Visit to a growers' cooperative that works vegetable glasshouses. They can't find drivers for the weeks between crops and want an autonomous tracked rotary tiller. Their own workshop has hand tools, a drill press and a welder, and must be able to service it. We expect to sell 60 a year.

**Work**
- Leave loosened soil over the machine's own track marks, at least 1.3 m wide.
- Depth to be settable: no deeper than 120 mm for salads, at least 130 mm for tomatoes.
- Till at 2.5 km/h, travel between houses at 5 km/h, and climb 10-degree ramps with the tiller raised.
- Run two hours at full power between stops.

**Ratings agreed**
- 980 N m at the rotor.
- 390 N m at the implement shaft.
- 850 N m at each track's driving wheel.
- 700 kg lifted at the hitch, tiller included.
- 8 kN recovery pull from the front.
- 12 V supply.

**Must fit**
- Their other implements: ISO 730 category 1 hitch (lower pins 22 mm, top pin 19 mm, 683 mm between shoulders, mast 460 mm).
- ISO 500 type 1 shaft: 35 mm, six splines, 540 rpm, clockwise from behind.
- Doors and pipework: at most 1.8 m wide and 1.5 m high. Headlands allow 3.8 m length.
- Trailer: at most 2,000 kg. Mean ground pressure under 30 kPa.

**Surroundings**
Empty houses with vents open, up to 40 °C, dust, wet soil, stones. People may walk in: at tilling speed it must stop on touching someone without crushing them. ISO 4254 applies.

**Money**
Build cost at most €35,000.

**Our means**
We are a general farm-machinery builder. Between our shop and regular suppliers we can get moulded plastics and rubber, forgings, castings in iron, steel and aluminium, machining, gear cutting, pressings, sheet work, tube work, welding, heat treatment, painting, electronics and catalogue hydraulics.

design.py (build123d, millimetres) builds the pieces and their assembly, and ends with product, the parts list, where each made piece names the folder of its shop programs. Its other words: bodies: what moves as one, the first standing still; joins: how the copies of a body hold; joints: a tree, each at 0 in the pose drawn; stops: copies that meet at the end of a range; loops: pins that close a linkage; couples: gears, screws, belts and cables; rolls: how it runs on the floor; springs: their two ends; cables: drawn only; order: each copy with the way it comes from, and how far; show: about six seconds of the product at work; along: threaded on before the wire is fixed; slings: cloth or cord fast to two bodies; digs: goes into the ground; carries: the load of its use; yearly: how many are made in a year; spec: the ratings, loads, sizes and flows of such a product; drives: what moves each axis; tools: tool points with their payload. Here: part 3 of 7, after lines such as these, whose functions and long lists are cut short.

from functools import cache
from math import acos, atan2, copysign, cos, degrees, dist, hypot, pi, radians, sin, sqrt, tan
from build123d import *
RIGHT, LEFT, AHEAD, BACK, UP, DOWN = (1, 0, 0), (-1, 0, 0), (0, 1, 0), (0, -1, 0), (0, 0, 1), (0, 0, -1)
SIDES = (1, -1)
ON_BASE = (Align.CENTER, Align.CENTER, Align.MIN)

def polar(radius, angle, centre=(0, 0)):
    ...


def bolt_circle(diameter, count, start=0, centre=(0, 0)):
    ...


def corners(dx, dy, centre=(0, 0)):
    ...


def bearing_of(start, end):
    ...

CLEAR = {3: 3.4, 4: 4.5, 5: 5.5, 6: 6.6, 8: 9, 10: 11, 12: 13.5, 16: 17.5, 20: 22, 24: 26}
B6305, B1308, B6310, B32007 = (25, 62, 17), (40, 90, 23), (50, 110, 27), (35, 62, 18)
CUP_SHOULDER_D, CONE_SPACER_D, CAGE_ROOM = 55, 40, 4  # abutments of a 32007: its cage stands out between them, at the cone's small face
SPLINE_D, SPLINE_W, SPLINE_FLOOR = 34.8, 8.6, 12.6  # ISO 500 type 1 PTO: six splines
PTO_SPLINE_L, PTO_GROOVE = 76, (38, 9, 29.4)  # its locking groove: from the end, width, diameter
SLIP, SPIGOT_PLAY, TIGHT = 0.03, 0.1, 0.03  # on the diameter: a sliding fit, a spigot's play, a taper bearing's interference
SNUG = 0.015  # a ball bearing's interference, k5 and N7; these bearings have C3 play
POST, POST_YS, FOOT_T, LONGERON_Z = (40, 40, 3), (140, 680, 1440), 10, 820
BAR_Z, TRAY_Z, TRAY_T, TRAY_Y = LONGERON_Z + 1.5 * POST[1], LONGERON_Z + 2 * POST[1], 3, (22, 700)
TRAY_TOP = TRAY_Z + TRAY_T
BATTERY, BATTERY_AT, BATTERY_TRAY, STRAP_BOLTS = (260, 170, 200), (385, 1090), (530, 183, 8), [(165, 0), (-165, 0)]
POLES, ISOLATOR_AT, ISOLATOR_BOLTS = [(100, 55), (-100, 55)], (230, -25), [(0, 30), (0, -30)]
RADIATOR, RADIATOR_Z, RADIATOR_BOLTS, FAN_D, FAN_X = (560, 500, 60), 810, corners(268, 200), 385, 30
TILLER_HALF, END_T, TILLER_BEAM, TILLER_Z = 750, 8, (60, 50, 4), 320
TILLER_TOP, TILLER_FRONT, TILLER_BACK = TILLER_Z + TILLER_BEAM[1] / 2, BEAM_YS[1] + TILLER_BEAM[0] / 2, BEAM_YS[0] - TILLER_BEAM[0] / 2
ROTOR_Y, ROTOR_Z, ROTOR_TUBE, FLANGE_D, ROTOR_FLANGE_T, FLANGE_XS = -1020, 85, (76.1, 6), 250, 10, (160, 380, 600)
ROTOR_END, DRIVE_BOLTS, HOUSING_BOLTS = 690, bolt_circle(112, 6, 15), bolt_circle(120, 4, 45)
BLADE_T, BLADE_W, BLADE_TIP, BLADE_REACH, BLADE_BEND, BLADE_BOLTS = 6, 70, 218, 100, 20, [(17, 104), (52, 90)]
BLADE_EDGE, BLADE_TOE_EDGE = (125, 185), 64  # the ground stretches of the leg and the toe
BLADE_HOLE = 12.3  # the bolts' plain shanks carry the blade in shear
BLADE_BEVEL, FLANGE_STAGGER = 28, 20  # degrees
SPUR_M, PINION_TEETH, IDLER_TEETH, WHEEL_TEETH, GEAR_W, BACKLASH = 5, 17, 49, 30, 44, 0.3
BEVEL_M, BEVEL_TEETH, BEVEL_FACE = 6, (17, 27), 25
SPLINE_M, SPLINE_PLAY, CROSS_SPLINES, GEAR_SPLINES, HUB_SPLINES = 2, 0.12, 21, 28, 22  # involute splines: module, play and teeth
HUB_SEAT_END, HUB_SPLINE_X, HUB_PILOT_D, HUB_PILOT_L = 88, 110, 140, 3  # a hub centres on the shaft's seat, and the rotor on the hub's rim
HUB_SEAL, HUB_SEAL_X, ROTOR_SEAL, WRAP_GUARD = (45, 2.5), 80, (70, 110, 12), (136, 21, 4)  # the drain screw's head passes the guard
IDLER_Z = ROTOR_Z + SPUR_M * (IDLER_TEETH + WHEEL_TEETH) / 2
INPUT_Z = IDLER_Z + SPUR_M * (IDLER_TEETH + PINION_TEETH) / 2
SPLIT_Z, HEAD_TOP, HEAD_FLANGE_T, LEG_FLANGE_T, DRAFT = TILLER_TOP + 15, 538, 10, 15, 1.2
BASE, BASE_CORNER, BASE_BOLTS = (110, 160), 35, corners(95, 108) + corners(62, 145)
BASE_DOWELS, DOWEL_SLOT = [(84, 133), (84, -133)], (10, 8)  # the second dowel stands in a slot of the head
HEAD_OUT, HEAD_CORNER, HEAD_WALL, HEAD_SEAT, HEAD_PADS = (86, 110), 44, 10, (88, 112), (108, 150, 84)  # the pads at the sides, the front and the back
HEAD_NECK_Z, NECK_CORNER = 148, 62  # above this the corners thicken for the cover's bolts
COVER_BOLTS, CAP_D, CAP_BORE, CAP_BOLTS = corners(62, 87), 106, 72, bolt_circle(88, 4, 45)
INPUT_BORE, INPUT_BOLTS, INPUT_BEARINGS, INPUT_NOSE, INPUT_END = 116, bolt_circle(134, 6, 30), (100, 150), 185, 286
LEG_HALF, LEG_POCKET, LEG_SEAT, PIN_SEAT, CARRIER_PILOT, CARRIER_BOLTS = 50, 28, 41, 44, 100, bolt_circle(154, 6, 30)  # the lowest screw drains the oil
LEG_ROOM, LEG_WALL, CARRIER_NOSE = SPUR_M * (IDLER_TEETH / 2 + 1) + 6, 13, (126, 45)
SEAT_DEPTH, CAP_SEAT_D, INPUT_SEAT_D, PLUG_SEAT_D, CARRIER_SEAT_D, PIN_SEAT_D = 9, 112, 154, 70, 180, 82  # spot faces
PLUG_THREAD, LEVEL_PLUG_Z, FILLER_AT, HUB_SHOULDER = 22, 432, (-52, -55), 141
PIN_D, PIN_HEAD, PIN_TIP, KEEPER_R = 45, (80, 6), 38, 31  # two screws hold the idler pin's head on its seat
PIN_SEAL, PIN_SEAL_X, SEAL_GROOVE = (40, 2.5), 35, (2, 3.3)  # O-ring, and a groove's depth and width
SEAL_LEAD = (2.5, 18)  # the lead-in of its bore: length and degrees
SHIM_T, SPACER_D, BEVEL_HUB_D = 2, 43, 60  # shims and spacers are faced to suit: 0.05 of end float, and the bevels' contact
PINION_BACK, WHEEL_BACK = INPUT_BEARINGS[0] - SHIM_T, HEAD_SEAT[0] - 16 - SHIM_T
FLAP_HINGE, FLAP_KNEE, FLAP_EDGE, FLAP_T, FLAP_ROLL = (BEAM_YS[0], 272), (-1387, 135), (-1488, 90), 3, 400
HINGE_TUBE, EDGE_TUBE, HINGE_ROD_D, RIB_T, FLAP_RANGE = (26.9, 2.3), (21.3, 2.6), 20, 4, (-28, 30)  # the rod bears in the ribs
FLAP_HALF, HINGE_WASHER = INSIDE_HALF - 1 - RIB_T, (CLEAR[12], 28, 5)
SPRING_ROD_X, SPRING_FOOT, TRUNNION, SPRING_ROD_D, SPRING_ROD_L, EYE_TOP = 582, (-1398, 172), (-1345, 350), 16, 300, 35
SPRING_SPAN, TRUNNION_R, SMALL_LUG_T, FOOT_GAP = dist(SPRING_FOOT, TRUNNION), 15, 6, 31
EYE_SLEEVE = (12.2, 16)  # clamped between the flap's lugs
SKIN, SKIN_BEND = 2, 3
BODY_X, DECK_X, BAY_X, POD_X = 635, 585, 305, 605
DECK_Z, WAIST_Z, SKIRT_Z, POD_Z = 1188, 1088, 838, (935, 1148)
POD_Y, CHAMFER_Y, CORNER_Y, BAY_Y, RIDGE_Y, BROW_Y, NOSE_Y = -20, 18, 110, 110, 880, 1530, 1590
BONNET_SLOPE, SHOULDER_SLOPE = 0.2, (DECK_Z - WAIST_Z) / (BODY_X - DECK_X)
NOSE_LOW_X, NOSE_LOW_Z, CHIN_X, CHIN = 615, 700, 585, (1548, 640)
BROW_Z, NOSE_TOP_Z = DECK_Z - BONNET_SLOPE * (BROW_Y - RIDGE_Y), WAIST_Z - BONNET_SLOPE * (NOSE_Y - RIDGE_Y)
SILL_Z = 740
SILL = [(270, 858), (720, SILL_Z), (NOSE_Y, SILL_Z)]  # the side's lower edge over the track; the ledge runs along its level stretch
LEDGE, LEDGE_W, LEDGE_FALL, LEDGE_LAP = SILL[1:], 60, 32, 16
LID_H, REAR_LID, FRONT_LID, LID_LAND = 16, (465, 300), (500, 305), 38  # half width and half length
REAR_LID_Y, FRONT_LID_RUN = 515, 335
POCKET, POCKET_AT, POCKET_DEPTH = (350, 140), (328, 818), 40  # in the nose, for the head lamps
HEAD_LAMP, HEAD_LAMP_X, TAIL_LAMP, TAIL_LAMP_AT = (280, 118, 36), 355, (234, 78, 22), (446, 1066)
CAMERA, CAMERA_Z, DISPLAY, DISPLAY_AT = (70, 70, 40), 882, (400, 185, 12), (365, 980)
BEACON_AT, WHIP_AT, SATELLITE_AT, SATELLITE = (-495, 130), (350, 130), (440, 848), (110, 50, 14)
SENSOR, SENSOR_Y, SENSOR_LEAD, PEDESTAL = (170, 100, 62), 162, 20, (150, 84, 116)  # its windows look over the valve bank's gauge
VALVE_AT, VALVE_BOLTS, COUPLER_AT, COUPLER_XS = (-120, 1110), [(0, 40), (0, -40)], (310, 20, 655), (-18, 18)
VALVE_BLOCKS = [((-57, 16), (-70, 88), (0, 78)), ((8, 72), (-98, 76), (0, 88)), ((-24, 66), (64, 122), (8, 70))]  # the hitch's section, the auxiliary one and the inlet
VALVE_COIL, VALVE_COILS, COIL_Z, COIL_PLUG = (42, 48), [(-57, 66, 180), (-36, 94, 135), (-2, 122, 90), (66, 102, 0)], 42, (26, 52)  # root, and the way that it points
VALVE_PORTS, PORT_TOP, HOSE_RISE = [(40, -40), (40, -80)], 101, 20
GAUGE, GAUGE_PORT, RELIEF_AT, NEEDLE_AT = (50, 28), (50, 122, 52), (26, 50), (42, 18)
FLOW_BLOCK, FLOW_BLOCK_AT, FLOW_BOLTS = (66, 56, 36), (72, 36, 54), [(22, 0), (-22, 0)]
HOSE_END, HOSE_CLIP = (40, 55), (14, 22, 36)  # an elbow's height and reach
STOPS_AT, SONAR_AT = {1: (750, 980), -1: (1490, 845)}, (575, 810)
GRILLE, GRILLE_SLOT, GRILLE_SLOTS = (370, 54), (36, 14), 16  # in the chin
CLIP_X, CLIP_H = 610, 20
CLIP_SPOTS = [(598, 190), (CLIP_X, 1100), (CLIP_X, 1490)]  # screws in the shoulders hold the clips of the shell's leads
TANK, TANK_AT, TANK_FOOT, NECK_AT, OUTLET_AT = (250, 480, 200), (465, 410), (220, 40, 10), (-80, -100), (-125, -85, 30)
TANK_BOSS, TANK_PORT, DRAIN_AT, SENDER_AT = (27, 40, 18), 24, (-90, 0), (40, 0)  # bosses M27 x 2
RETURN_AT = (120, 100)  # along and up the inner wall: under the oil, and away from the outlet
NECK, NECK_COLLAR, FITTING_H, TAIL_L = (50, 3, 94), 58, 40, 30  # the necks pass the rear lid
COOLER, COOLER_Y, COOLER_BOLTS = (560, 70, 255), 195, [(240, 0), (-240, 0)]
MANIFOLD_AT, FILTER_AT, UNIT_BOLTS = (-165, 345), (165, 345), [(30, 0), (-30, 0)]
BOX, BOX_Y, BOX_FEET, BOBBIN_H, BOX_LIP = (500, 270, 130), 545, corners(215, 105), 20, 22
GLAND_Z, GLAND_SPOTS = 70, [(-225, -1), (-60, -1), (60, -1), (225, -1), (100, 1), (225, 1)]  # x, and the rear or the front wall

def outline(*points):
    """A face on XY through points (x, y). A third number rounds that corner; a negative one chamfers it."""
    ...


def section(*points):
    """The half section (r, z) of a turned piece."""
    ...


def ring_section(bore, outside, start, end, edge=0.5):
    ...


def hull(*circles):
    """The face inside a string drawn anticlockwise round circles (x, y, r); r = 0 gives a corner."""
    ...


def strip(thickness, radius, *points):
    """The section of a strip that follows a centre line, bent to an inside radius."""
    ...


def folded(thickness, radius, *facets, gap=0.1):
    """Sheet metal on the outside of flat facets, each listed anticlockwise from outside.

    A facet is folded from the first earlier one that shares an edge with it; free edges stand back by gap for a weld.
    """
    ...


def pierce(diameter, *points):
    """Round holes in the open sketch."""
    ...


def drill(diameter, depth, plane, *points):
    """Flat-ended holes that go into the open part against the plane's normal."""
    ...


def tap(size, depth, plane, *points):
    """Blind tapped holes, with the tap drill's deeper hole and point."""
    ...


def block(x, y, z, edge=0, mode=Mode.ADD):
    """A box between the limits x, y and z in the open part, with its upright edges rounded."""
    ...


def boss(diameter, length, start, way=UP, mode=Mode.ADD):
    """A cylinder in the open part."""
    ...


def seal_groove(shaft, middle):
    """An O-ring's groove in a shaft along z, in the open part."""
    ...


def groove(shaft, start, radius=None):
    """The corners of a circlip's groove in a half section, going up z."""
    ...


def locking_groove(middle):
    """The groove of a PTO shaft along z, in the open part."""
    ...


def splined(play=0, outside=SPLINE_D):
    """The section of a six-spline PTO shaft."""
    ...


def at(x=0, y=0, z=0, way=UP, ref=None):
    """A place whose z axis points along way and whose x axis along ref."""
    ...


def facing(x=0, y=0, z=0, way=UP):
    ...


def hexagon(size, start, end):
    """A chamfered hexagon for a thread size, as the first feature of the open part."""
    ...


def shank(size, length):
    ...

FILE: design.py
# Gearbox


def head_seats():
    """The planes of the right, left and front seats, with their bores and outer sizes."""
    z = INPUT_Z - SPLIT_Z
    return [*((facing(s * HEAD_SEAT[0], 0, z, (s, 0, 0)), CAP_BORE, CAP_SEAT_D) for s in SIDES), (facing(0, HEAD_SEAT[1], z, AHEAD), INPUT_BORE, INPUT_SEAT_D)]


def head_room(low, high):
    """The room for the bevel gears between two heights."""
    rooms = []
    for start, end, corner in ((low, HEAD_NECK_Z, HEAD_CORNER - HEAD_WALL), (HEAD_NECK_Z, high, NECK_CORNER)):
        inset = HEAD_WALL + start * tan(radians(DRAFT))
        plan = outline(*((i * (HEAD_OUT[0] - inset), j * (HEAD_OUT[1] - inset), corner) for i, j in ((1, 1), (-1, 1), (-1, -1), (1, -1))))
        rooms.append(Solid.extrude_taper(Pos(0, 0, start) * plan, (0, 0, end - start), DRAFT))
    return rooms[0] + rooms[1]


def head_pad(diameter, z, reach, way):
    """A pad round a seat at the height z, which runs down to the flange."""
    slope = tan(radians(DRAFT))
    foot, top = diameter / 2 + (z - HEAD_FLANGE_T) * slope, z + diameter / 2 + 1
    side = outline((0, HEAD_FLANGE_T), (reach + 2 + (top - HEAD_FLANGE_T) * slope, HEAD_FLANGE_T), (reach + 2, top), (0, top))
    pad = Solid.extrude(Plane.YZ * hull((0, z, diameter / 2), (-foot, HEAD_FLANGE_T, 0), (foot, HEAD_FLANGE_T, 0)), (2 * reach, 0, 0))
    return Rot(0, 0, way) * (pad & Solid.extrude(Plane.XZ.offset(diameter) * side, (0, 2 * diameter, 0)))


def make_gearbox_head(stock=0):
    """With stock, as cast."""
    height, level = HEAD_TOP - SPLIT_Z + stock, INPUT_Z - SPLIT_Z
    with BuildPart() as head:
        with BuildSketch(Plane.XY.offset(HEAD_FLANGE_T)):
            RectangleRounded(2 * BASE[0] - 0.6, 2 * BASE[1] - 0.6, BASE_CORNER)
        extrude(amount=-HEAD_FLANGE_T - stock, taper=-DRAFT)
        with BuildSketch(Plane.XY.offset(HEAD_FLANGE_T)):
            RectangleRounded(2 * HEAD_OUT[0], 2 * HEAD_OUT[1], HEAD_CORNER)
        extrude(amount=height - HEAD_FLANGE_T, taper=DRAFT)
        fillet([edge for edge in head.edges().filter_by_position(Axis.Z, HEAD_FLANGE_T, HEAD_FLANGE_T) if abs(edge.center().X) < HEAD_OUT[0] + 1 and abs(edge.center().Y) < HEAD_OUT[1] + 1], 3)
        add([head_pad(HEAD_PADS[0], level, HEAD_SEAT[0], way) for way in (0, 180)])
        add([head_pad(HEAD_PADS[1], level, HEAD_SEAT[1], 90), head_pad(HEAD_PADS[2], LEVEL_PLUG_Z - SPLIT_Z, HEAD_SEAT[1], 270)])
        add(head_room(-stock, height), mode=Mode.SUBTRACT)
        boss(SPUR_M * (IDLER_TEETH + 2) + 9, 2 * LEG_POCKET, (-LEG_POCKET, 0, IDLER_Z - SPLIT_Z), RIGHT, Mode.SUBTRACT)  # a recess in the foot for the idler's tips
        if not stock:
            for seat, bore, outside in head_seats():
                drill(outside, SEAT_DEPTH, seat.offset(SEAT_DEPTH))
                drill(bore, 30, seat)
                drill(8, 30, seat, *(CAP_BOLTS if bore == CAP_BORE else INPUT_BOLTS))
            plug = facing(0, -HEAD_SEAT[1], LEVEL_PLUG_Z - SPLIT_Z, BACK)
            drill(PLUG_SEAT_D, SEAT_DEPTH, plug.offset(SEAT_DEPTH))
            drill(PLUG_THREAD, 20, plug)
            drill(CLEAR[10], HEAD_FLANGE_T, facing(z=HEAD_FLANGE_T), *BASE_BOLTS)
            drill(8, HEAD_FLANGE_T, facing(z=HEAD_FLANGE_T), BASE_DOWELS[0])
            with BuildSketch():
                with Locations(BASE_DOWELS[1]):
                    SlotOverall(*DOWEL_SLOT, rotation=90)
            extrude(amount=HEAD_FLANGE_T, mode=Mode.SUBTRACT)
            tap(10, 20, facing(z=height), *COVER_BOLTS)
    return head.part


def leg_room():
    """The room for the spur gears, open at the joint face."""
    knee = IDLER_Z - SPLIT_Z - 30
    side = hull((0, ROTOR_Z - SPLIT_Z, 86), (LEG_ROOM, knee, 0), (LEG_ROOM + 1, 10, 0), (-LEG_ROOM - 1, 10, 0), (-LEG_ROOM, knee, 0))
    room = Solid.extrude(Plane.YZ.offset(-LEG_POCKET) * side, (2 * LEG_POCKET, 0, 0))
    return room.fillet(4, [edge for edge in room.edges() if abs(edge.center().X) > 1 and edge.center().Z < 9])


def leg_seats():
    """Planes of the seats for the rotor's carriers and for the idler pin."""
    return [[facing(s * x, 0, z - SPLIT_Z, (s, 0, 0)) for s in SIDES] for x, z in ((LEG_SEAT, ROTOR_Z), (PIN_SEAT, IDLER_Z))]


def make_gearbox_leg(stock=0):
    """With stock, as cast."""
    low, under = ROTOR_Z - SPLIT_Z - 100, -LEG_FLANGE_T
    slim, wide, knee = LEG_HALF - (under - low) * tan(radians(DRAFT)), LEG_ROOM + LEG_WALL, IDLER_Z - SPLIT_Z - 35
    with BuildPart() as leg:
        extrude(Plane.YZ * hull((0, low + 100, 100), (wide, knee, 0), (wide + 2, under, 0), (-wide - 2, under, 0), (-wide, knee, 0)), amount=LEG_HALF, both=True)
        extrude(Plane.XZ * outline((slim, low), (LEG_HALF, under), (-LEG_HALF, under), (-slim, low)), amount=150, both=True, mode=Mode.INTERSECT)
        with BuildSketch(Plane.XY.offset(under)):
            RectangleRounded(2 * BASE[0] - 0.6, 2 * BASE[1] - 0.6, BASE_CORNER)
        extrude(amount=LEG_FLANGE_T + stock, taper=-DRAFT)
        fillet([edge for edge in leg.edges().filter_by_position(Axis.Z, under, under) if abs(edge.center().X) < LEG_HALF + 1 and abs(edge.center().Y) < wide + 3], 2.5)
        add(leg_room(), mode=Mode.SUBTRACT)
        if not stock:
            carriers, pins = leg_seats()
            for seat in carriers:
                drill(CARRIER_SEAT_D, SEAT_DEPTH, seat.offset(SEAT_DEPTH))
                drill(CARRIER_PILOT, 20, seat)
                drill(10, 20, seat, *CARRIER_BOLTS)
            for seat in pins:
                drill(PIN_SEAT_D, SEAT_DEPTH, seat.offset(SEAT_DEPTH))
                drill(PIN_D, 20, seat)
                with Locations(seat.offset(-SEAL_LEAD[0])):
                    Cone(PIN_D / 2, PIN_D / 2 + SEAL_LEAD[0] * tan(radians(SEAL_LEAD[1])), SEAL_LEAD[0], align=ON_BASE, mode=Mode.SUBTRACT)
            drill(8, 20, pins[1], *bolt_circle(2 * KEEPER_R, 2))
            drill(CLEAR[10], LEG_FLANGE_T, facing(), *BASE_BOLTS)
            drill(8, LEG_FLANGE_T, facing(), *BASE_DOWELS)
    return leg.part


def make_gearbox_cover():
    with BuildPart() as cover:
        with BuildSketch():
            RectangleRounded(2 * HEAD_OUT[0], 2 * HEAD_OUT[1], HEAD_CORNER)
            pierce(CLEAR[10], *COVER_BOLTS)
            pierce(PLUG_THREAD, FILLER_AT)
        extrude(amount=10)
    return cover.part


def make_oil_plug():
    with BuildPart() as plug:
        extrude(Pos(0, 0, 4) * outline(*bolt_circle(19 / cos(pi / 6), 6)), amount=8, dir=UP)
        boss(27, 4, (0, 0, 0))
        shank(PLUG_THREAD, 12)
    return plug.part


def make_bearing_cap():
    """z = 0 is the seat on the gearbox head."""
    spigot, bore, shoulder, floor = (CAP_BORE - SPIGOT_PLAY) / 2, (B32007[1] - TIGHT) / 2, CUP_SHOULDER_D / 2, 2 + CAGE_ROOM
    with BuildPart() as cap:
        revolve(section((bore, -16, -1), (spigot, -16, -1), (spigot, 0), (CAP_D / 2, 0, -0.5), (CAP_D / 2, 12, -1), (0, 12), (0, floor), (shoulder, floor), (shoulder, 2), (bore, 2)), Axis.Z)
        drill(CLEAR[8], 12, facing(z=12), *CAP_BOLTS)
    return cap.part


def make_input_carrier():
    """z runs forward from the cross shaft."""
    spigot, bore, seat = (INPUT_BORE - SPIGOT_PLAY) / 2, (B32007[1] - TIGHT) / 2, HEAD_SEAT[1]
    back, front = INPUT_BEARINGS
    with BuildPart() as carrier:
        revolve(section((bore, back, -1), (spigot, back, -1), (spigot, seat), (75, seat, -0.5), (75, seat + 12, -1), (41, seat + 12), (41, INPUT_NOSE, -2), (bore, INPUT_NOSE, -1),
                        (bore, front), (CUP_SHOULDER_D / 2, front), (CUP_SHOULDER_D / 2, back + B32007[2]), (bore, back + B32007[2])), Axis.Z)
        drill(CLEAR[8], 12, facing(z=seat + 12), *INPUT_BOLTS)
    return carrier.part


def make_rotor_carrier():
    """z = 0 is the seat on the gearbox leg."""
    pilot, bore, nose, end = (CARRIER_PILOT - SPIGOT_PLAY) / 2, (B6310[1] - SNUG) / 2, CARRIER_NOSE[0] / 2, CARRIER_NOSE[1]
    with BuildPart() as carrier:
        revolve(section((43, -8, -0.5), (pilot, -8, -1), (pilot, 0), (88, 0, -0.5), (88, 12, -1), (nose, 12), (nose, end, -2), (bore, end, -1), (bore, 3), (43, 3, -0.5)), Axis.Z)
        drill(CLEAR[10], 12, facing(z=12), *CARRIER_BOLTS)
    return carrier.part


def tooth_flank(module, teeth, backlash, addendum=1):
    """(radius, half angle in degrees) up an involute tooth of 20 degrees, from the base circle, or a module below the pitch circle if that is higher, to the tip."""
    pitch = module * teeth / 2
    base, involute = pitch * cos(radians(20)), lambda angle: tan(angle) - angle
    start = max(base, pitch - module)
    radii = [start + (pitch + addendum * module - start) * f for f in (0, 0.1, 0.3, 0.6, 1)]
    return [(r, degrees((pi * module / 2 - backlash) / (2 * pitch) + involute(radians(20)) - involute(acos(base / r)))) for r in radii]


def spur_outline(module, teeth, backlash=0, addendum=1):
    """Teeth about the origin, with one on the x axis."""
    flank, root, step, edges = tooth_flank(module, teeth, backlash, addendum), module * (teeth / 2 - 1.25), 360 / teeth, []
    pitch, corner = module * teeth / 2, pi * module / 4 + backlash / 2 - 1.25 * module * tan(radians(20))
    rolled = lambda run, blunt: (hypot(root, run), step / 2 - degrees((corner - blunt - run) / pitch + atan2(run, root)))  # the path of the hob's blunt corner
    foot, fillet_middle = rolled(0, 0.11 * module), rolled(0.55 * sqrt(flank[0][0] ** 2 - root**2), 0.03 * module)
    for k in range(teeth):
        up, down = ([polar(r, k * step + s * angle) for r, angle in (foot, fillet_middle, *flank)] for s in (-1, 1))
        for side in (up, down):
            edges += [Edge.make_three_point_arc(*side[:3]), Edge.make_spline([Vector(p) for p in side[2:]])]
        edges += [Edge.make_three_point_arc(up[-1], polar(flank[-1][0], k * step), down[-1]), Edge.make_line(down[0], polar(root, (k + 1) * step - foot[1]))]
    return Face(Wire(edges))


def spline_radii(teeth):
    """A shaft's radii over its splines and in the relief beside them, and the bore of its hub."""
    return [SPLINE_M * (teeth / 2 + rise) for rise in (1, -1.3, -0.9)]


def hub_splines(teeth):
    """The section of the broach for a hub."""
    return spur_outline(SPLINE_M, teeth, -SPLINE_PLAY, 1.1)


def shaft_splines(teeth, start, end):
    """Cuts the gaps between the splines of a shaft along z, in the open part."""
    gaps = Face(Wire.make_circle(SPLINE_M * teeth), [spur_outline(SPLINE_M, teeth).outer_wire()])
    extrude(Pos(0, 0, start) * gaps, amount=end - start, dir=UP, mode=Mode.SUBTRACT)


def make_spur_gear(teeth, splines=0):
    """Without splines, it has seats for two bearings."""
    bore, rib = spline_radii(splines)[2] if splines else (B32007[1] - TIGHT) / 2, GEAR_W / 2 - B32007[2]
    half = [(bore + 1, GEAR_W / 2), (bore, GEAR_W / 2 - 1), *([] if splines else [(bore, rib), (CUP_SHOULDER_D / 2, rib)])]
    with BuildPart() as gear:
        extrude(spur_outline(SPUR_M, teeth, BACKLASH), amount=GEAR_W / 2, both=True)
        revolve(section((0, GEAR_W / 2), *half, *((r, -z) for r, z in half[::-1]), (0, -GEAR_W / 2)), Axis.Z, mode=Mode.SUBTRACT)
        if splines:
            extrude(hub_splines(splines), amount=GEAR_W, both=True, mode=Mode.SUBTRACT)
    return gear.part


def make_bevel_gear(teeth, mate, ends, phase, bore, splines):
    """Straight teeth; the cone's apex is the origin and the splined hub lies between ends along z."""
    cone, slant = atan2(teeth, mate), BEVEL_M * hypot(teeth, mate) / 2
    virtual, toe = teeth / cos(cone), 1 - BEVEL_FACE / slant
    back, flank = BEVEL_M * virtual / 2, tooth_flank(BEVEL_M, virtual, 2 * BACKLASH)
    flank = [(back - 1.25 * BEVEL_M - 1.5, flank[0][1] * 1.05), flank[0], flank[2], flank[3], flank[4]]
    on_cone = lambda rise: (slant * sin(cone) + rise * cos(cone), slant * cos(cone) - rise * sin(cone))
    heel = [Vector(on_cone(u - back)[0], v, on_cone(u - back)[1]) for u, v in [polar(r, -a) for r, a in flank] + [polar(r, a) for r, a in flank[::-1]]]
    tooth = Solid.make_loft([Wire.make_polygon([p * f for p in heel]) for f in (toe + 0.004, 0.996)], ruled=True)
    root, heel_back = on_cone(-1.25 * BEVEL_M), on_cone(-1.25 * BEVEL_M - 7)
    toe_root, toe_back = [v * toe for v in root], [v * toe for v in heel_back]
    start, hub = ends[0] or toe_back[1], BEVEL_HUB_D
    nose = [(bore, start, -0.6), (hub / 2, start), (hub / 2, toe_back[1])] if ends[0] else [(bore, start, -0.6)]
    with BuildPart() as gear:
        revolve(section(*nose, toe_back, toe_root, root, heel_back, (hub / 2, heel_back[1]), (hub / 2, ends[1]), (bore, ends[1], -0.6)), Axis.Z)
        add([tooth.rotate(Axis.Z, 360 * (k + phase) / teeth) for k in range(teeth)])
        extrude(splines, amount=ends[1], dir=UP, mode=Mode.SUBTRACT)
    return gear.part


def make_bevel_pinion():
    return make_bevel_gear(*BEVEL_TEETH, (0, PINION_BACK), 0, SPLINE_FLOOR - 1, splined(SPLINE_PLAY / 2, B32007[0] + TIGHT))


def make_bevel_wheel():
    return make_bevel_gear(*BEVEL_TEETH[::-1], (GEAR_W / 2, WHEEL_BACK), 0.75, spline_radii(CROSS_SPLINES)[2], hub_splines(CROSS_SPLINES))


def pinion_toe():
    """How far the bevel pinion's small face lies from the cross shaft."""
    cone, slant = atan2(*BEVEL_TEETH), BEVEL_M * hypot(*BEVEL_TEETH) / 2
    return (slant * cos(cone) + (1.25 * BEVEL_M + 7) * sin(cone)) * (1 - BEVEL_FACE / slant)


def make_input_shaft(blank=False):
    """z runs forward from the cross shaft."""
    radius, spline = (B32007[0] + TIGHT) / 2, INPUT_END - PTO_SPLINE_L - 2
    with BuildPart() as shaft:
        revolve(section((0, 59), (radius, 59, -1), *groove(35, round(pinion_toe(), 1) - 1.7, radius), *groove(35, INPUT_BEARINGS[1] + B32007[2], radius),
                        (radius, spline - 6), (SPLINE_D / 2, spline - 5), (SPLINE_D / 2, INPUT_END, -1.5), (0, INPUT_END)), Axis.Z)
        flanks = [Plane.YZ.offset(SPLINE_FLOOR) * hull((y, start, 5), (y, end, 5))
                  for y in (SPLINE_W / 2 + 5, -SPLINE_W / 2 - 5) for start, end in ((0, PINION_BACK), (spline, INPUT_END + 5))]
        locking_groove(INPUT_END - PTO_GROOVE[0])
        if not blank:
            for k in range(6):
                extrude([Rot(0, 0, 60 * k) * flank for flank in flanks], amount=6, dir=(*polar(1, 60 * k), 0), mode=Mode.SUBTRACT)
    return shaft.part


def make_cross_shaft(blank=False):
    """Both gears sit on its splined collar."""
    end, radius, collar = HEAD_SEAT[0] + 3, (B32007[0] + TIGHT) / 2, spline_radii(CROSS_SPLINES)[0]
    with BuildPart() as shaft:
        revolve(section((0, -end), (radius, -end, -1), (radius, -GEAR_W / 2), (collar, -GEAR_W / 2, -1), (collar, WHEEL_BACK, -1), (radius, WHEEL_BACK), (radius, end, -1), (0, end)), Axis.Z)
        if not blank:
            shaft_splines(CROSS_SPLINES, -GEAR_W / 2, WHEEL_BACK)
    return shaft.part


def make_idler_pin():
    """A bolt draws the sleeve, both cones and their spacer against its shoulder, so the cast walls take no part in the setting."""
    seat, body, head, end = (B32007[0] - SLIP) / 2, (PIN_D - SLIP) / 2, PIN_HEAD[0] / 2, PIN_SEAT + PIN_HEAD[1]
    with BuildPart() as pin:
        revolve(section((0, -end), (head, -end, -1), (head, -PIN_SEAT), (body, -PIN_SEAT), (body, -GEAR_W / 2, -1), (seat, -GEAR_W / 2), (seat, PIN_TIP, -1), (0, PIN_TIP)), Axis.Z)
        drill(CLEAR[8], PIN_HEAD[1], facing(z=-PIN_SEAT), *bolt_circle(2 * KEEPER_R, 2, 90))
        tap(12, 26, facing(z=PIN_TIP))
        seal_groove(PIN_D, -PIN_SEAL_X)
    return pin.part


def make_idler_sleeve():
    bore, body, hole, floor = (B32007[0] + SLIP) / 2, (PIN_D - SLIP) / 2, CLEAR[12] / 2, PIN_TIP + 2
    with BuildPart() as sleeve:
        revolve(section((bore, GEAR_W / 2, -0.5), (body, GEAR_W / 2, -1), (body, floor + PIN_HEAD[1], -1), (hole, floor + PIN_HEAD[1], -0.5), (hole, floor), (bore, floor)), Axis.Z)
        seal_groove(PIN_D, PIN_SEAL_X)
    return sleeve.part


def make_idler_spacer():
    """Lies between the cones, inside their cages; a short dummy pin holds it in the gear until the idler pin pushes that out."""
    half = GEAR_W / 2 - B32007[2]
    with BuildPart() as spacer:
        revolve(ring_section(B32007[0] + 0.2, CONE_SPACER_D, -half, half, 0.2), Axis.Z)
    return spacer.part

def make_rotor_shaft(blank=False):
    """A splined collar for the gear, seats for the bearings and hubs, and splined ends behind a relief for the hob."""
    end, radius, collar, (tip, relief, _) = HUB_SHOULDER - 1, (B6310[0] + SNUG) / 2, spline_radii(GEAR_SPLINES)[0], spline_radii(HUB_SPLINES)
    half = [(tip, end, -1), (tip, HUB_SPLINE_X), (relief, HUB_SPLINE_X), (relief, HUB_SEAT_END + 3), (tip, HUB_SEAT_END + 3), (tip, HUB_SEAT_END + 2), (radius, HUB_SEAT_END),
            (radius, GEAR_W / 2), (collar, GEAR_W / 2, -1)]
    with BuildPart() as shaft:
        revolve(section((0, end), *half, *((p[0], -p[1], *p[2:]) for p in half[::-1]), (0, -end)), Axis.Z)
        for s in SIDES:
            seal_groove(B6310[0], s * HUB_SEAL_X)
            tap(12, 28, facing(z=s * end, way=(0, 0, s)))
        if not blank:
            shaft_splines(GEAR_SPLINES, -GEAR_W / 2, GEAR_W / 2)
            shaft_splines(HUB_SPLINES, HUB_SPLINE_X, end)
            shaft_splines(HUB_SPLINES, -end, -HUB_SPLINE_X)
    return shaft.part


def make_drive_hub(blank=False):
    """z runs outward from the middle of the tiller."""
    start, face, bore, core = LEG_SEAT + 3 + B6310[2], FLANGE_XS[0] + HUB_PILOT_L, (B6310[0] + SPIGOT_PLAY) / 2, spline_radii(HUB_SPLINES)[2]
    land, rim, shoulder = ROTOR_SEAL[0] / 2, (HUB_PILOT_D - SPIGOT_PLAY) / 2, LEG_SEAT + CARRIER_NOSE[1] + 1 + WRAP_GUARD[2]
    with BuildPart() as hub:
        revolve(section((bore, start, -1), (land, start, -1.5), (land, shoulder), (42, shoulder, -1), (42, face - 16), (rim, face - 16, -1), (rim, face, -0.5), (33, face, -0.5),
                        (33, HUB_SHOULDER), (core, HUB_SHOULDER, -1), (core, HUB_SPLINE_X - 2, -1), (bore, HUB_SPLINE_X - 2)), Axis.Z)
        if not blank:
            extrude(hub_splines(HUB_SPLINES), amount=face, dir=UP, mode=Mode.SUBTRACT)
            drill(12, 16, facing(z=face), *DRIVE_BOLTS)
    return hub.part


def make_wrap_guard():
    """A cup on the hub that laps over the carrier's nose, as a labyrinth before the seal; z = 0 is its floor."""
    (outside, length, wall), bore = WRAP_GUARD, ROTOR_SEAL[0] / 2 - 0.04
    rim = outside / 2
    with BuildPart() as guard:
        revolve(section((bore, 0, -0.5), (rim - wall, 0), (rim - wall, wall - length, -0.5), (rim, wall - length, -0.5), (rim, wall, -2), (bore, wall, -0.5)), Axis.Z)
    return guard.part


# Rotor


def make_rotor_flange(driven=False):
    with BuildPart() as flange:
        with BuildSketch():
            Circle(FLANGE_D / 2)
            pierce(ROTOR_TUBE[0] + 0.4, (0, 0))
            pierce(BLADE_HOLE, *(polar(hypot(*p), bearing_of((0, 0), p) + 60 * k) for k in range(6) for p in BLADE_BOLTS))
            if driven:
                pierce(CLEAR[12], *DRIVE_BOLTS)
        extrude(amount=ROTOR_FLANGE_T / 2, both=True)
    return flange.part


def make_drive_flange(s):
    """For side s; the hub's recess is cut after welding, true to the stub."""
    with BuildPart() as flange:
        add(make_rotor_flange(driven=True))
        drill(HUB_PILOT_D, HUB_PILOT_L, facing(z=-s * ROTOR_FLANGE_T / 2, way=(0, 0, -s)))
    return flange.part


def make_rotor_stub():
    """z = 0 is the end of the rotor tube."""
    plug, seat = ROTOR_TUBE[0] / 2 - ROTOR_TUBE[1] - 0.2, (B1308[0] + SNUG) / 2
    with BuildPart() as stub:
        revolve(section((0, -35), (plug, -35, -2), (plug, 0), (38, 0, -0.5), (38, 8, -1), (27.5, 8), (27.5, 32, -1.5), (seat, 32), (seat, 56, -1), (0, 56)), Axis.Z)
    return stub.part


def make_end_housing():
    """z runs inward from the side plate."""
    bore = (B1308[1] - SNUG) / 2
    with BuildPart() as housing:
        revolve(section((bore, 0, -1), (70, 0, -0.5), (70, 16, -1), (52, 16), (52, 42, -2), (36, 42, -1), (36, 28), (bore, 28)), Axis.Z)
        drill(10, 16, facing(z=16), *HOUSING_BOLTS)
    return housing.part


def make_blade(hand):
    """An L-blade that cuts toward +x; its toe points to +z (hand = 1) or -z."""
    middle, rise = BLADE_TIP - BLADE_T / 2, BLADE_T - 1
    with BuildPart() as blade:
        extrude(Plane.YZ * strip(BLADE_T, BLADE_BEND, (40, BLADE_T / 2), (middle, BLADE_T / 2), (middle, BLADE_REACH)), amount=BLADE_W, dir=RIGHT)
        extrude(outline((0, 82, 6), (BLADE_W, 54, 6), (BLADE_W, 230), (0, 230)), amount=BLADE_REACH, dir=UP, mode=Mode.INTERSECT)
        drill(BLADE_HOLE, BLADE_T, facing(z=BLADE_T), *BLADE_BOLTS)
        bevel = outline((BLADE_W, BLADE_TIP - 1), (BLADE_W - rise / tan(radians(BLADE_BEVEL)), BLADE_TIP - BLADE_T), (BLADE_W, BLADE_TIP - BLADE_T))
        extrude(Pos(0, 0, BLADE_REACH) * bevel, amount=BLADE_TOE_EDGE, dir=DOWN, mode=Mode.SUBTRACT)
        bevel = outline((BLADE_W, 1), (BLADE_W - rise / tan(radians(BLADE_BEVEL)), BLADE_T), (BLADE_W, BLADE_T))
        extrude(Pos(0, BLADE_EDGE[0]) * Plane.XZ.location * bevel, amount=BLADE_EDGE[1] - BLADE_EDGE[0], dir=AHEAD, mode=Mode.SUBTRACT)
        if hand < 0:
            mirror(about=Plane.XY, mode=Mode.REPLACE)
    return blade.part


# Flap


def flap_line():
    return [polar(HINGE_TUBE[0] / 2, bearing_of(FLAP_HINGE, FLAP_KNEE), FLAP_HINGE), FLAP_KNEE, FLAP_EDGE]


def edge_centre():
    return polar(EDGE_TUBE[0] / 2, bearing_of(FLAP_KNEE, FLAP_EDGE), FLAP_EDGE)


def make_flap():
    with BuildPart() as flap:
        extrude(strip(FLAP_T, FLAP_ROLL, *flap_line()), amount=FLAP_HALF, both=True)
    return flap.part


def make_flap_rib():
    """Its heel and its horn meet the rear beam at the ends of the flap's swing."""
    gap, upper, lower = TILLER_TOP - TILLER_BEAM[1] - FLAP_HINGE[1], bearing_of(FLAP_HINGE, FLAP_KNEE), bearing_of(FLAP_KNEE, FLAP_EDGE)
    horn, heel = (polar(gap / sin(radians(stop)), stop + swing, FLAP_HINGE) for stop, swing in ((50, FLAP_RANGE[0]), (136, FLAP_RANGE[1])))
    across = (upper + lower) / 2
    with BuildPart() as rib:
        with BuildSketch():
            add(outline(horn, polar(20, 75, FLAP_HINGE), polar(20, 120, FLAP_HINGE), heel, (*polar(22, across - 90, FLAP_KNEE), FLAP_ROLL - 20),
                        (*polar(22, lower - 50, edge_centre()), 8), (*polar(20, lower + 45, edge_centre()), 8), (*polar(10, across + 90, FLAP_KNEE), FLAP_ROLL),
                        (*polar(27, -40, FLAP_HINGE), 10)))
            pierce(HINGE_ROD_D + 0.5, FLAP_HINGE)
        extrude(amount=RIB_T)
    return rib.part


def make_hinge_rod():
    with BuildPart() as rod:
        Cylinder(HINGE_ROD_D / 2, 2 * TILLER_HALF)
        for s in SIDES:
            tap(12, 24, facing(z=s * TILLER_HALF, way=(0, 0, s)))
    return rod.part


def make_flap_lug():
    """Stands on the flap's roll."""
    upper = bearing_of(FLAP_HINGE, FLAP_KNEE)
    surface = polar(FLAP_T / 2, upper - 90, FLAP_HINGE)
    tangent = dist(FLAP_HINGE, FLAP_KNEE) - (FLAP_ROLL + FLAP_T / 2) * tan(radians(upper - bearing_of(FLAP_KNEE, FLAP_EDGE)) / 2)
    centre = polar(FLAP_ROLL, upper - 90, polar(tangent, upper, surface))
    toward = bearing_of(centre, SPRING_FOOT)
    with BuildPart() as lug:
        with BuildSketch():
            add(hull((*SPRING_FOOT, 15), (*polar(FLAP_ROLL + 5, toward - 4, centre), 0), (*polar(FLAP_ROLL + 5, toward + 4, centre), 0)))
            with Locations(centre):
                Circle(FLAP_ROLL, mode=Mode.INTERSECT)
            pierce(12.5, SPRING_FOOT)
        extrude(amount=SMALL_LUG_T)
    return lug.part


def make_trunnion_lug():
    with BuildPart() as lug:
        with BuildSketch():
            add(hull((*TRUNNION, TRUNNION_R + 9), (TILLER_BACK, TILLER_Z - 18, 0), (TILLER_BACK, TILLER_TOP, 0)))
            pierce(2 * TRUNNION_R + 0.5, TRUNNION)
        extrude(amount=SMALL_LUG_T)
    return lug.part


def make_trunnion():
    with BuildPart() as trunnion:
        revolve(section((0, -27), (TRUNNION_R, -27, -1), (TRUNNION_R, 27, -1), (0, 27)), Axis.Z)
        boss(SPRING_ROD_D + 0.5, 40, (-20, 0, 0), RIGHT, Mode.SUBTRACT)
    return trunnion.part


def make_rod_eye():
    """Its top is the main spring's seat."""
    with BuildPart() as eye:
        revolve(section((0, -13), (15, -13, -4), (15, EYE_TOP, -1), (0, EYE_TOP)), Axis.Z)
        tap(SPRING_ROD_D, 18, facing(z=EYE_TOP))
        boss(EYE_SLEEVE[1] + 0.5, 40, (-20, 0, 0), RIGHT, Mode.SUBTRACT)
    return eye.part


# Body


def on_side(s, *facets):
    """Facets drawn for the right side, as they lie on side s."""
    return [[(s * x, y, z) for x, y, z in facet][::s] for facet in facets]


def mirrored(*points):
    """A facet from its right half's corners."""
    return [*points, *((-x, y, z) for x, y, z in points[::-1])]


def corner_x(y):
    """The chamfer between a pod's back and the side."""
    return POD_X + (BODY_X - POD_X) * (y - POD_Y) / (CORNER_Y - POD_Y)


POD_BROW, POD_HEEL = (POD_X, POD_Y, POD_Z[1]), (corner_x(CHAMFER_Y), CHAMFER_Y, TRAY_TOP + 2)
BONNET = Plane((0, RIDGE_Y, DECK_Z), RIGHT, (0, BONNET_SLOPE, 1))
LID_SEATS = [facing(0, REAR_LID_Y, DECK_Z + SKIN), Plane(BONNET.from_local_coords((0, FRONT_LID_RUN, SKIN)), RIGHT, BONNET.z_dir)]


def lid_screws(lid):
    return corners(lid[0] - LID_LAND / 2 - 2, lid[1] - 70)


def fixings(size):
    """Two tapped holes in the back of a lamp or unit of that size."""
    return [(s * (size[0] / 2 - 15), 0) for s in SIDES]


def mounting(plane, size, screw, lead=12):
    """Holes in the open panel for a unit's two screws and its lead."""
    drill(CLEAR[screw], SKIN, plane, *fixings(size))
    if lead:
        drill(lead, SKIN, plane)


def display_seat():
    return facing(BODY_X + SKIN, *DISPLAY_AT, RIGHT)


def tail_lamp_seat(s):
    return facing(s * TAIL_LAMP_AT[0], POD_Y - SKIN, TAIL_LAMP_AT[1], BACK)


def stop_seat(s):
    return facing(s * (BODY_X + SKIN), *STOPS_AT[s], (s, 0, 0))


def clip_seats(s):
    """On the outside of the shoulder, with x along it."""
    seats = []
    for x, y in CLIP_SPOTS:
        slope = BONNET_SLOPE * (y > RIDGE_Y)
        seats.append(Plane((s * x, y, DECK_Z - SHOULDER_SLOPE * (x - DECK_X) - slope * (y - RIDGE_Y)), (0, 1, -slope), (s * SHOULDER_SLOPE, slope, 1)).offset(SKIN))
    return seats


def grille_seat():
    return facing(0, (NOSE_Y + CHIN[0]) / 2, (NOSE_LOW_Z + CHIN[1]) / 2, (0, NOSE_LOW_Z - CHIN[1], CHIN[0] - NOSE_Y)).offset(SKIN)


def make_side_panel(s):
    waist, ridge, nose, foot = (BODY_X, CORNER_Y, WAIST_Z), (BODY_X, RIDGE_Y, WAIST_Z), (BODY_X, NOSE_Y, NOSE_TOP_Z), (BODY_X, CORNER_Y, SKIRT_Z)
    crest = (DECK_X, RIDGE_Y, DECK_Z)
    side = [foot, *((BODY_X, *p) for p in SILL), nose, ridge, waist]
    shoulder = [waist, ridge, crest, (DECK_X, CHAMFER_Y, DECK_Z), POD_BROW]
    cheek = [ridge, nose, (DECK_X, BROW_Y, BROW_Z), crest]
    corner = [foot, waist, POD_BROW, (POD_X, POD_Y, POD_Z[0]), POD_HEEL, (*POD_HEEL[:2], SKIRT_Z)]
    outside = facing(s * (BODY_X + SKIN), way=(s, 0, 0))
    with BuildPart() as panel:
        add(folded(SKIN, SKIN_BEND, *on_side(s, side, shoulder, cheek, corner)))
        drill(CLEAR[8], SKIN, outside, *((y, s * BAR_Z) for y in POST_YS))
        drill(22.5, SKIN, stop_seat(s))
        for seat in clip_seats(s):
            drill(CLEAR[6], 2 * SKIN, seat.offset(SKIN / 2))
        if s > 0:
            mounting(display_seat(), DISPLAY, 5)
    return panel.part


def make_pod_back(s):
    inner = BAY_X + 1
    top, low = (inner, POD_Y, POD_Z[1]), (inner, POD_Y, POD_Z[0])
    back = [low, (POD_X, POD_Y, POD_Z[0]), POD_BROW, top]
    brow = [top, POD_BROW, (DECK_X, CHAMFER_Y, DECK_Z), (inner, CHAMFER_Y, DECK_Z)]
    heel = [(POD_X, POD_Y, POD_Z[0]), low, (inner, *POD_HEEL[1:]), POD_HEEL]
    with BuildPart() as panel:
        add(folded(SKIN, SKIN_BEND, *on_side(s, back, brow, heel)))
        mounting(tail_lamp_seat(s), TAIL_LAMP, 5)
    return panel.part


def deck_units():
    """Seat, size and screw of each unit that stands on the deck."""
    seat = lambda x, y: facing(x, y, DECK_Z + SKIN)
    return [(seat(*BEACON_AT), (70,), 5), (seat(*WHIP_AT), (70,), 5), *((seat(s * SATELLITE_AT[0], SATELLITE_AT[1]), SATELLITE, 5) for s in SIDES)]


def make_deck():
    crest = (DECK_X, RIDGE_Y, DECK_Z)
    flat = mirrored((BAY_X + 1, BAY_Y + 2, DECK_Z), (BAY_X + 1, CHAMFER_Y, DECK_Z), (DECK_X, CHAMFER_Y, DECK_Z), crest)
    with BuildPart() as deck:
        add(folded(SKIN, SKIN_BEND, flat, mirrored(crest, (DECK_X, BROW_Y, BROW_Z))))
        for seat, lid in zip(LID_SEATS, (REAR_LID, FRONT_LID)):
            with BuildSketch(seat):
                RectangleRounded(2 * (lid[0] - LID_LAND), 2 * (lid[1] - LID_LAND), 30)
                with Locations(*lid_screws(lid)):
                    Circle(8.7 / 2)
            extrude(amount=-SKIN, mode=Mode.SUBTRACT)
        for seat, size, screw in deck_units():
            mounting(seat, size, screw)
        drill(SENSOR_LEAD, SKIN, facing(0, SENSOR_Y, DECK_Z + SKIN))
    return deck.part


def make_nose():
    top, sill, low = (BODY_X, NOSE_Y, NOSE_TOP_Z), (BODY_X, NOSE_Y, SILL_Z), (NOSE_LOW_X, NOSE_Y, NOSE_LOW_Z)
    face = facing(y=NOSE_Y + SKIN, way=AHEAD)
    with BuildPart() as nose:
        add(folded(SKIN, SKIN_BEND, mirrored(top, sill, low), mirrored((DECK_X, BROW_Y, BROW_Z), top), mirrored(low, (CHIN_X, *CHIN))))
        with BuildSketch(face):
            with Locations(*((s * POCKET_AT[0], -POCKET_AT[1]) for s in SIDES)):
                RectangleRounded(POCKET[0] - 2 * SKIN - 6, POCKET[1] - 2 * SKIN - 6, 8)
        extrude(amount=-SKIN, mode=Mode.SUBTRACT)
        mounting(facing(0, NOSE_Y + SKIN, CAMERA_Z, AHEAD), CAMERA, 5)
        drill(22.5, SKIN, face, *((s * SONAR_AT[0], -SONAR_AT[1]) for s in SIDES))
        with BuildSketch(grille_seat()):
            RectangleRounded(GRILLE[0] - 56, GRILLE_SLOT[0], 7)
            with Locations(*fixings(GRILLE)):
                Circle(8.7 / 2)
        extrude(amount=2 * SKIN, both=True, mode=Mode.SUBTRACT)
    return nose.part


def make_grille():
    with BuildPart() as grille:
        with BuildSketch():
            RectangleRounded(*GRILLE, 6)
            with GridLocations(GRILLE_SLOT[1] + 6, 0, GRILLE_SLOTS, 1):
                SlotOverall(*GRILLE_SLOT, rotation=90, mode=Mode.SUBTRACT)
            pierce(CLEAR[6], *fixings(GRILLE))
        extrude(amount=SKIN)
    return grille.part


def pan(length, width, depth, sides=(0, 1, 2, 3)):
    """Facets of a box's floor on z = 0 and of its walls, which rise from it."""
    floor = [(-length / 2, -width / 2, 0), (-length / 2, width / 2, 0), (length / 2, width / 2, 0), (length / 2, -width / 2, 0)]
    return [floor, *([floor[(k + 1) % 4], floor[k], (*floor[k][:2], depth), (*floor[(k + 1) % 4][:2], depth)] for k in sides)]


def make_lamp_pocket():
    with BuildPart() as pocket:
        add(folded(SKIN, SKIN_BEND, *pan(POCKET[0] - 2 * SKIN, POCKET[1] - 2 * SKIN, POCKET_DEPTH)))
        mounting(facing(HEAD_LAMP_X - POCKET_AT[0]), HEAD_LAMP, 5)
    return pocket.part


def make_lid(lid, necks=False):
    """Lies upside down: z = 0 is the inner face of its top."""
    with BuildPart() as cover:
        add(folded(SKIN, SKIN_BEND, *pan(2 * lid[0], 2 * lid[1], LID_H)))
        drill(CLEAR[6], SKIN, facing(), *lid_screws(lid))
        if necks:
            drill(NECK_COLLAR, SKIN, facing(), *((neck.position.X, REAR_LID_Y - neck.position.Y) for neck in NECKS))
    return cover.part


def make_ledge():
    """A lip that laps the side's lower edge, and flares out over the track."""
    knee = (SKIN / 2, 0)
    with BuildPart() as ledge:
        extrude(strip(SKIN, SKIN_BEND, (SKIN / 2, LEDGE_LAP), knee, polar(LEDGE_W, -LEDGE_FALL, knee)), amount=dist(*LEDGE) / 2, both=True)
    return ledge.part


def make_pedestal():
    """A folded stand for the sensor head, with slanting legs."""
    width, depth, height = PEDESTAL
    with BuildPart() as stand:
        extrude(Plane.XZ * strip(3, 3, (-width / 2, 0.18), (12 - width / 2, height - 1.5), (width / 2 - 12, height - 1.5), (width / 2, 0.18)), amount=depth / 2, both=True)
        drill(CLEAR[5], 3, facing(z=height), *fixings((110,)))
        drill(SENSOR_LEAD, 3, facing(z=height))
    return stand.part


def make_unit(size, screw=5, corner=6, lens=0):
    """A lamp or electronic unit on its back, with two tapped holes; lens is how far a window stands proud inside its rim."""
    with BuildPart() as unit:
        with BuildSketch():
            RectangleRounded(*size[:2], corner)
        extrude(amount=size[2] - lens)
        if lens:
            with BuildSketch(Plane.XY.offset(size[2] - lens)):
                RectangleRounded(size[0] - 14, size[1] - 14, corner)
            extrude(amount=lens, taper=15)
        drill(screw, 9, facing(way=DOWN), *fixings(size))
    return unit.part


def make_lamp(size, chambers):
    """Chambers are (middle, width) of its lenses."""
    with BuildPart() as lamp:
        add(make_unit((*size[:2], size[2] - 4)))
        with BuildSketch(Plane.XY.offset(size[2] - 4)):
            for middle, width in chambers:
                with Locations((middle, 0)):
                    RectangleRounded(width, size[1] - 10, 5)
        extrude(amount=4, taper=15)
    return lamp.part


def make_camera():
    with BuildPart() as camera:
        add(make_unit((*CAMERA[:2], 25), corner=12))
        boss(44, CAMERA[2] - 25, (0, 0, 25))
        drill(32, 3, facing(z=CAMERA[2]))
    return camera.part


def make_sensor_head():
    with BuildPart() as head:
        block((-SENSOR[0] / 2, SENSOR[0] / 2), (-SENSOR[1] / 2, SENSOR[1] / 2), (0, SENSOR[2]), 25)
        fillet(head.edges().group_by(Axis.Z)[-1], 12)
        for s in SIDES:  # windows to the front and the rear
            block((-55, 45), sorted((s * (SENSOR[1] / 2 - 2), s * SENSOR[1])), (10, 42), mode=Mode.SUBTRACT)
        drill(5, 9, facing(way=DOWN), *fixings((110,)))
    return head.part


def make_beacon():
    with BuildPart() as beacon:
        revolve(section((0, 0), (38, 0), (38, 16), (43, 18), (43, 50), (41, 51), (43, 52), (43, 88, 8), (0, 88)), Axis.Z)
        drill(5, 9, facing(way=DOWN), *fixings((70,)))
    return beacon.part


def make_whip():
    with BuildPart() as antenna:
        revolve(section((0, 0), (38, 0), (38, 8), (24, 14), (7, 16), (6, 36), (2.5, 40), (2, 95), (0, 95)), Axis.Z)
        drill(5, 9, facing(way=DOWN), *fixings((70,)))
    return antenna.part


def make_stop_button():
    """With its backing disc; z = 0 is the panel's outer face."""
    with BuildPart() as button:
        revolve(section((0, -45), (11, -45, -1), (11, 0), (45, 0), (45, 2), (15, 2), (15, 14), (20, 16), (20, 30, 8), (0, 30)), Axis.Z)
    return button.part


def make_sonar():
    """z = 0 is the panel's outer face."""
    with BuildPart() as sonar:
        revolve(section((0, -30), (11, -30, -1), (11, 0), (15, 0), (15, 6, 3), (9, 6), (9, 4), (0, 4)), Axis.Z)
    return sonar.part


def make_cable_clip():
    """A ring along x on a tapped foot."""
    with BuildPart() as clip:
        block((-7, 7), (-7, 7), (0, CLIP_H - 6))
        boss(20, 12, (-6, 0, CLIP_H), RIGHT)
        boss(15, 14, (-7, 0, CLIP_H), RIGHT, Mode.SUBTRACT)
        drill(6, 10, facing(way=DOWN))
    return clip.part


def valve_coils():
    """At the root of each coil: z runs along it, and its plug stands toward x."""
    return [at(x, y, COIL_Z, (*polar(1, angle), 0), UP) for x, y, angle in VALVE_COILS]


def valve_seats():
    """The faces of the ports for the relief cartridge, the lowering needle, the gauge and the hoses."""
    face = VALVE_BLOCKS[1][2][1]
    return [facing(*RELIEF_AT, face), facing(*NEEDLE_AT, face), facing(*GAUGE_PORT, AHEAD), *(facing(*port, PORT_TOP) for port in VALVE_PORTS)]


def make_valve_bank():
    """z = 0 is its back; two unlike sections under an inlet block, with four coils."""
    (diameter, length), (plug, plug_top) = VALVE_COIL, COIL_PLUG
    with BuildPart() as coil:
        revolve(section((0, -20), (13, -20), (13, 3), (diameter / 2, 3, 3), (diameter / 2, length, 5), (10, length), (10, length + 10, -2), (0, length + 10)), Axis.Z)
        block((0, plug_top), (-plug / 2, plug / 2), ((length - plug) / 2, (length + plug) / 2), 4)
    with BuildPart() as valve:
        for limits in VALVE_BLOCKS:
            block(*limits, 8)
        add([place * coil.part for place in valve_coils()])
        for x, y in VALVE_PORTS:
            boss(30, PORT_TOP, (x, y, 0))
        for y in (-40, 10):  # the caps of the seat valves
            boss(34, 92, (-26, y, 0))
        boss(40, 22, (40, VALVE_BLOCKS[1][1][0], COIL_Z), BACK)  # the spool's spring cap
        for seat in valve_seats():
            drill(16, 14, seat)
        drill(6, 14, facing(*FLOW_BLOCK_AT, RIGHT), *FLOW_BOLTS)
        drill(8, 14, facing(way=DOWN), *VALVE_BOLTS)
    return valve.part


def make_cartridge(diameter, height):
    """A screw-in valve with the cap over its setting screw; z = 0 is the port's face."""
    with BuildPart() as cartridge:
        hexagon(16, 0, 10)
        shank(16, 12)
        revolve(section((0, 10), (7, 10), (7, 16), (diameter / 2, 16, -1), (diameter / 2, height, 5), (0, height)), Axis.Z)
    return cartridge.part


def make_gauge():
    """z = 0 is the port's face; the dial looks toward -y."""
    diameter, depth = GAUGE
    dial = facing(0, -depth / 2, 18 + diameter / 2, BACK)
    with BuildPart() as gauge:
        hexagon(12, 0, 12)
        shank(16, 12)
        boss(12, 10, (0, 0, 12))
        boss(diameter - 3, depth, dial.origin, AHEAD)
        boss(diameter, 6, dial.origin, AHEAD)
        drill(diameter - 8, 2, dial)
    return gauge.part


def make_flow_block():
    length, width, height = FLOW_BLOCK
    with BuildPart() as unit:
        block((-length / 2, length / 2), (-width / 2, width / 2), (0, height), 4)
        boss(22, 8, (0, width / 2, height / 2), AHEAD)
        drill(CLEAR[6], height, facing(z=height), *FLOW_BOLTS)
    return unit.part


def make_hose_end():
    """A swivel elbow with its crimped ferrule toward +x; z = 0 is the port's face."""
    height, reach = HOSE_END
    with BuildPart() as end:
        hexagon(16, 0, 14)
        shank(16, 12)
        with BuildLine(Plane.XZ) as path:
            FilletPolyline((0, 10), (0, height), (reach - 30, height), radius=16)
        with BuildSketch(facing(z=10)):
            Circle(7)
        sweep(path=path.line)
        boss(20, 35, (reach, 0, height), LEFT)
    return end.part


def make_coupler():
    """A quick coupler that passes its bracket at z = 0."""
    with BuildPart() as coupler:
        revolve(section((0, -28), (11, -28, -1), (11, 0), (15, 0), (15, 34, -2), (10, 34), (10, 58, -2), (0, 58)), Axis.Z)
    return coupler.part


def make_tank_half(length, width, depth, top):
    """A U of sheet: the floor with the long sides, or the top with the ends."""
    with BuildPart() as half:
        add(folded(SKIN, SKIN_BEND, *pan(length, width, depth, (1, 3) if top else (0, 2))))
        if top:
            drill(NECK[0] - 2 * NECK[1], SKIN, facing(), (NECK_AT[0], -NECK_AT[1]))
            drill(TANK_PORT, SKIN, facing(), SENDER_AT)
        else:
            for port in (OUTLET_AT[1:], RETURN_AT):
                drill(TANK_PORT, SKIN, facing(-length / 2 - SKIN, *port, LEFT))
            drill(TANK_PORT, SKIN, facing(), DRAIN_AT)
    return half.part


def make_filler_cap():
    """A quarter turn spreads its rubber plug in the neck."""
    plug = NECK[0] / 2 - NECK[1] + 0.3
    with BuildPart() as cap:
        revolve(section((0, 10), (34, 10, 4), (34, 0), (plug, 0), (plug, -25, -2), (0, -25)), Axis.Z)
    return cap.part


def make_tank_fitting(tail=0, way=UP, cock=False):
    """A plug for a tank's boss; or, with a hose's tail that points along way, a union or a cock."""
    with BuildPart() as fitting:
        hexagon(TANK_BOSS[0], 0, 10)
        shank(TANK_BOSS[0], 14)
        if tail:
            boss(28, FITTING_H, (0, 0, 10))
            boss(tail, TAIL_L, (0, 0, FITTING_H), way)
        if cock:
            boss(10, 22, (0, 0, 28), BACK)
            block((-4, 4), (-30, -20), (8, 48), 2)
    return fitting.part


def make_level_sender():
    with BuildPart() as sender:
        add(make_tank_fitting())
        boss(30, 12, (0, 0, 10))
        boss(16, TANK[2], (0, 0, -10), DOWN)
    return sender.part


def fan(diameter, depth, plane):
    """A fan in its ring, on a face of the open part."""
    with BuildSketch(plane) as ring:
        Circle(diameter / 2)
        with PolarLocations(0.32 * diameter, 7):
            SlotOverall(0.3 * diameter, 0.14 * diameter, rotation=30, mode=Mode.SUBTRACT)
    extrude(ring.sketch, amount=depth, dir=plane.z_dir)
    boss(0.3 * diameter, depth + diameter / 15, plane.origin, plane.z_dir)


def make_cooler():
    """An oil core; two fans in front of it draw air in through the bay's louvres."""
    width, depth, height = COOLER
    with BuildPart() as cooler:
        block((-width / 2, width / 2), (-depth / 2, depth / 2), (0, height), 8)
        for s in SIDES:
            fan(240, 35, facing(s * 135, depth / 2, height / 2, AHEAD))
        drill(8, 14, facing(way=DOWN), *COOLER_BOLTS)
    return cooler.part


def make_radiator():
    """z = 0 is its face on the bulkhead. It draws air in under the nose, and blows it over the engine and out above the tracks."""
    width, height, depth = RADIATOR
    with BuildPart() as radiator:
        block((-width / 2, width / 2), (-height / 2, height / 2), (0, depth), 8)
        fan(FAN_D, 35, facing(FAN_X, 0, depth))
        boss(45, 18, (-200, height / 2, depth / 2), AHEAD)  # filler, under the front lid
        drill(8, 14, facing(way=DOWN), *RADIATOR_BOLTS)
    return radiator.part


def make_hydraulic_unit(bowl):
    """A block with a filter's bowl, or with two coils."""
    with BuildPart() as unit:
        block((-45, 45), (-35, 35), (0, 55), 5)
        for x, diameter, height in [(0, 68, 130)] if bowl else [(-22, 36, 60), (22, 36, 60)]:
            boss(diameter, height, (x, 0, 55))
        drill(8, 14, facing(way=DOWN), *UNIT_BOLTS)
    return unit.part


def make_battery():
    length, width, height = BATTERY
    with BuildPart() as battery:
        block((-length / 2, length / 2), (-width / 2, width / 2), (0, height), 8)
        for x, y in POLES:
            boss(18, 18, (x, y, height))
    return battery.part


def make_battery_switch():
    with BuildPart() as switch:
        block((-25, 25), (-42, 42), (0, 55), 10)
        boss(30, 15, (0, 0, 55))
        block((-6, 6), (-30, 30), (70, 88), 4)
        drill(6, 12, facing(way=DOWN), *ISOLATOR_BOLTS)
    return switch.part


def make_bobbin():
    with BuildPart() as bobbin:
        boss(30, BOBBIN_H, (0, 0, 0))
        drill(6, 8, facing(z=BOBBIN_H))
        drill(6, 8, facing(way=DOWN))
    return bobbin.part


def wall_seats(spots):
    return [facing(x, s * (BOX[1] / 2 + SKIN), GLAND_Z, (0, s, 0)) for x, s in spots]
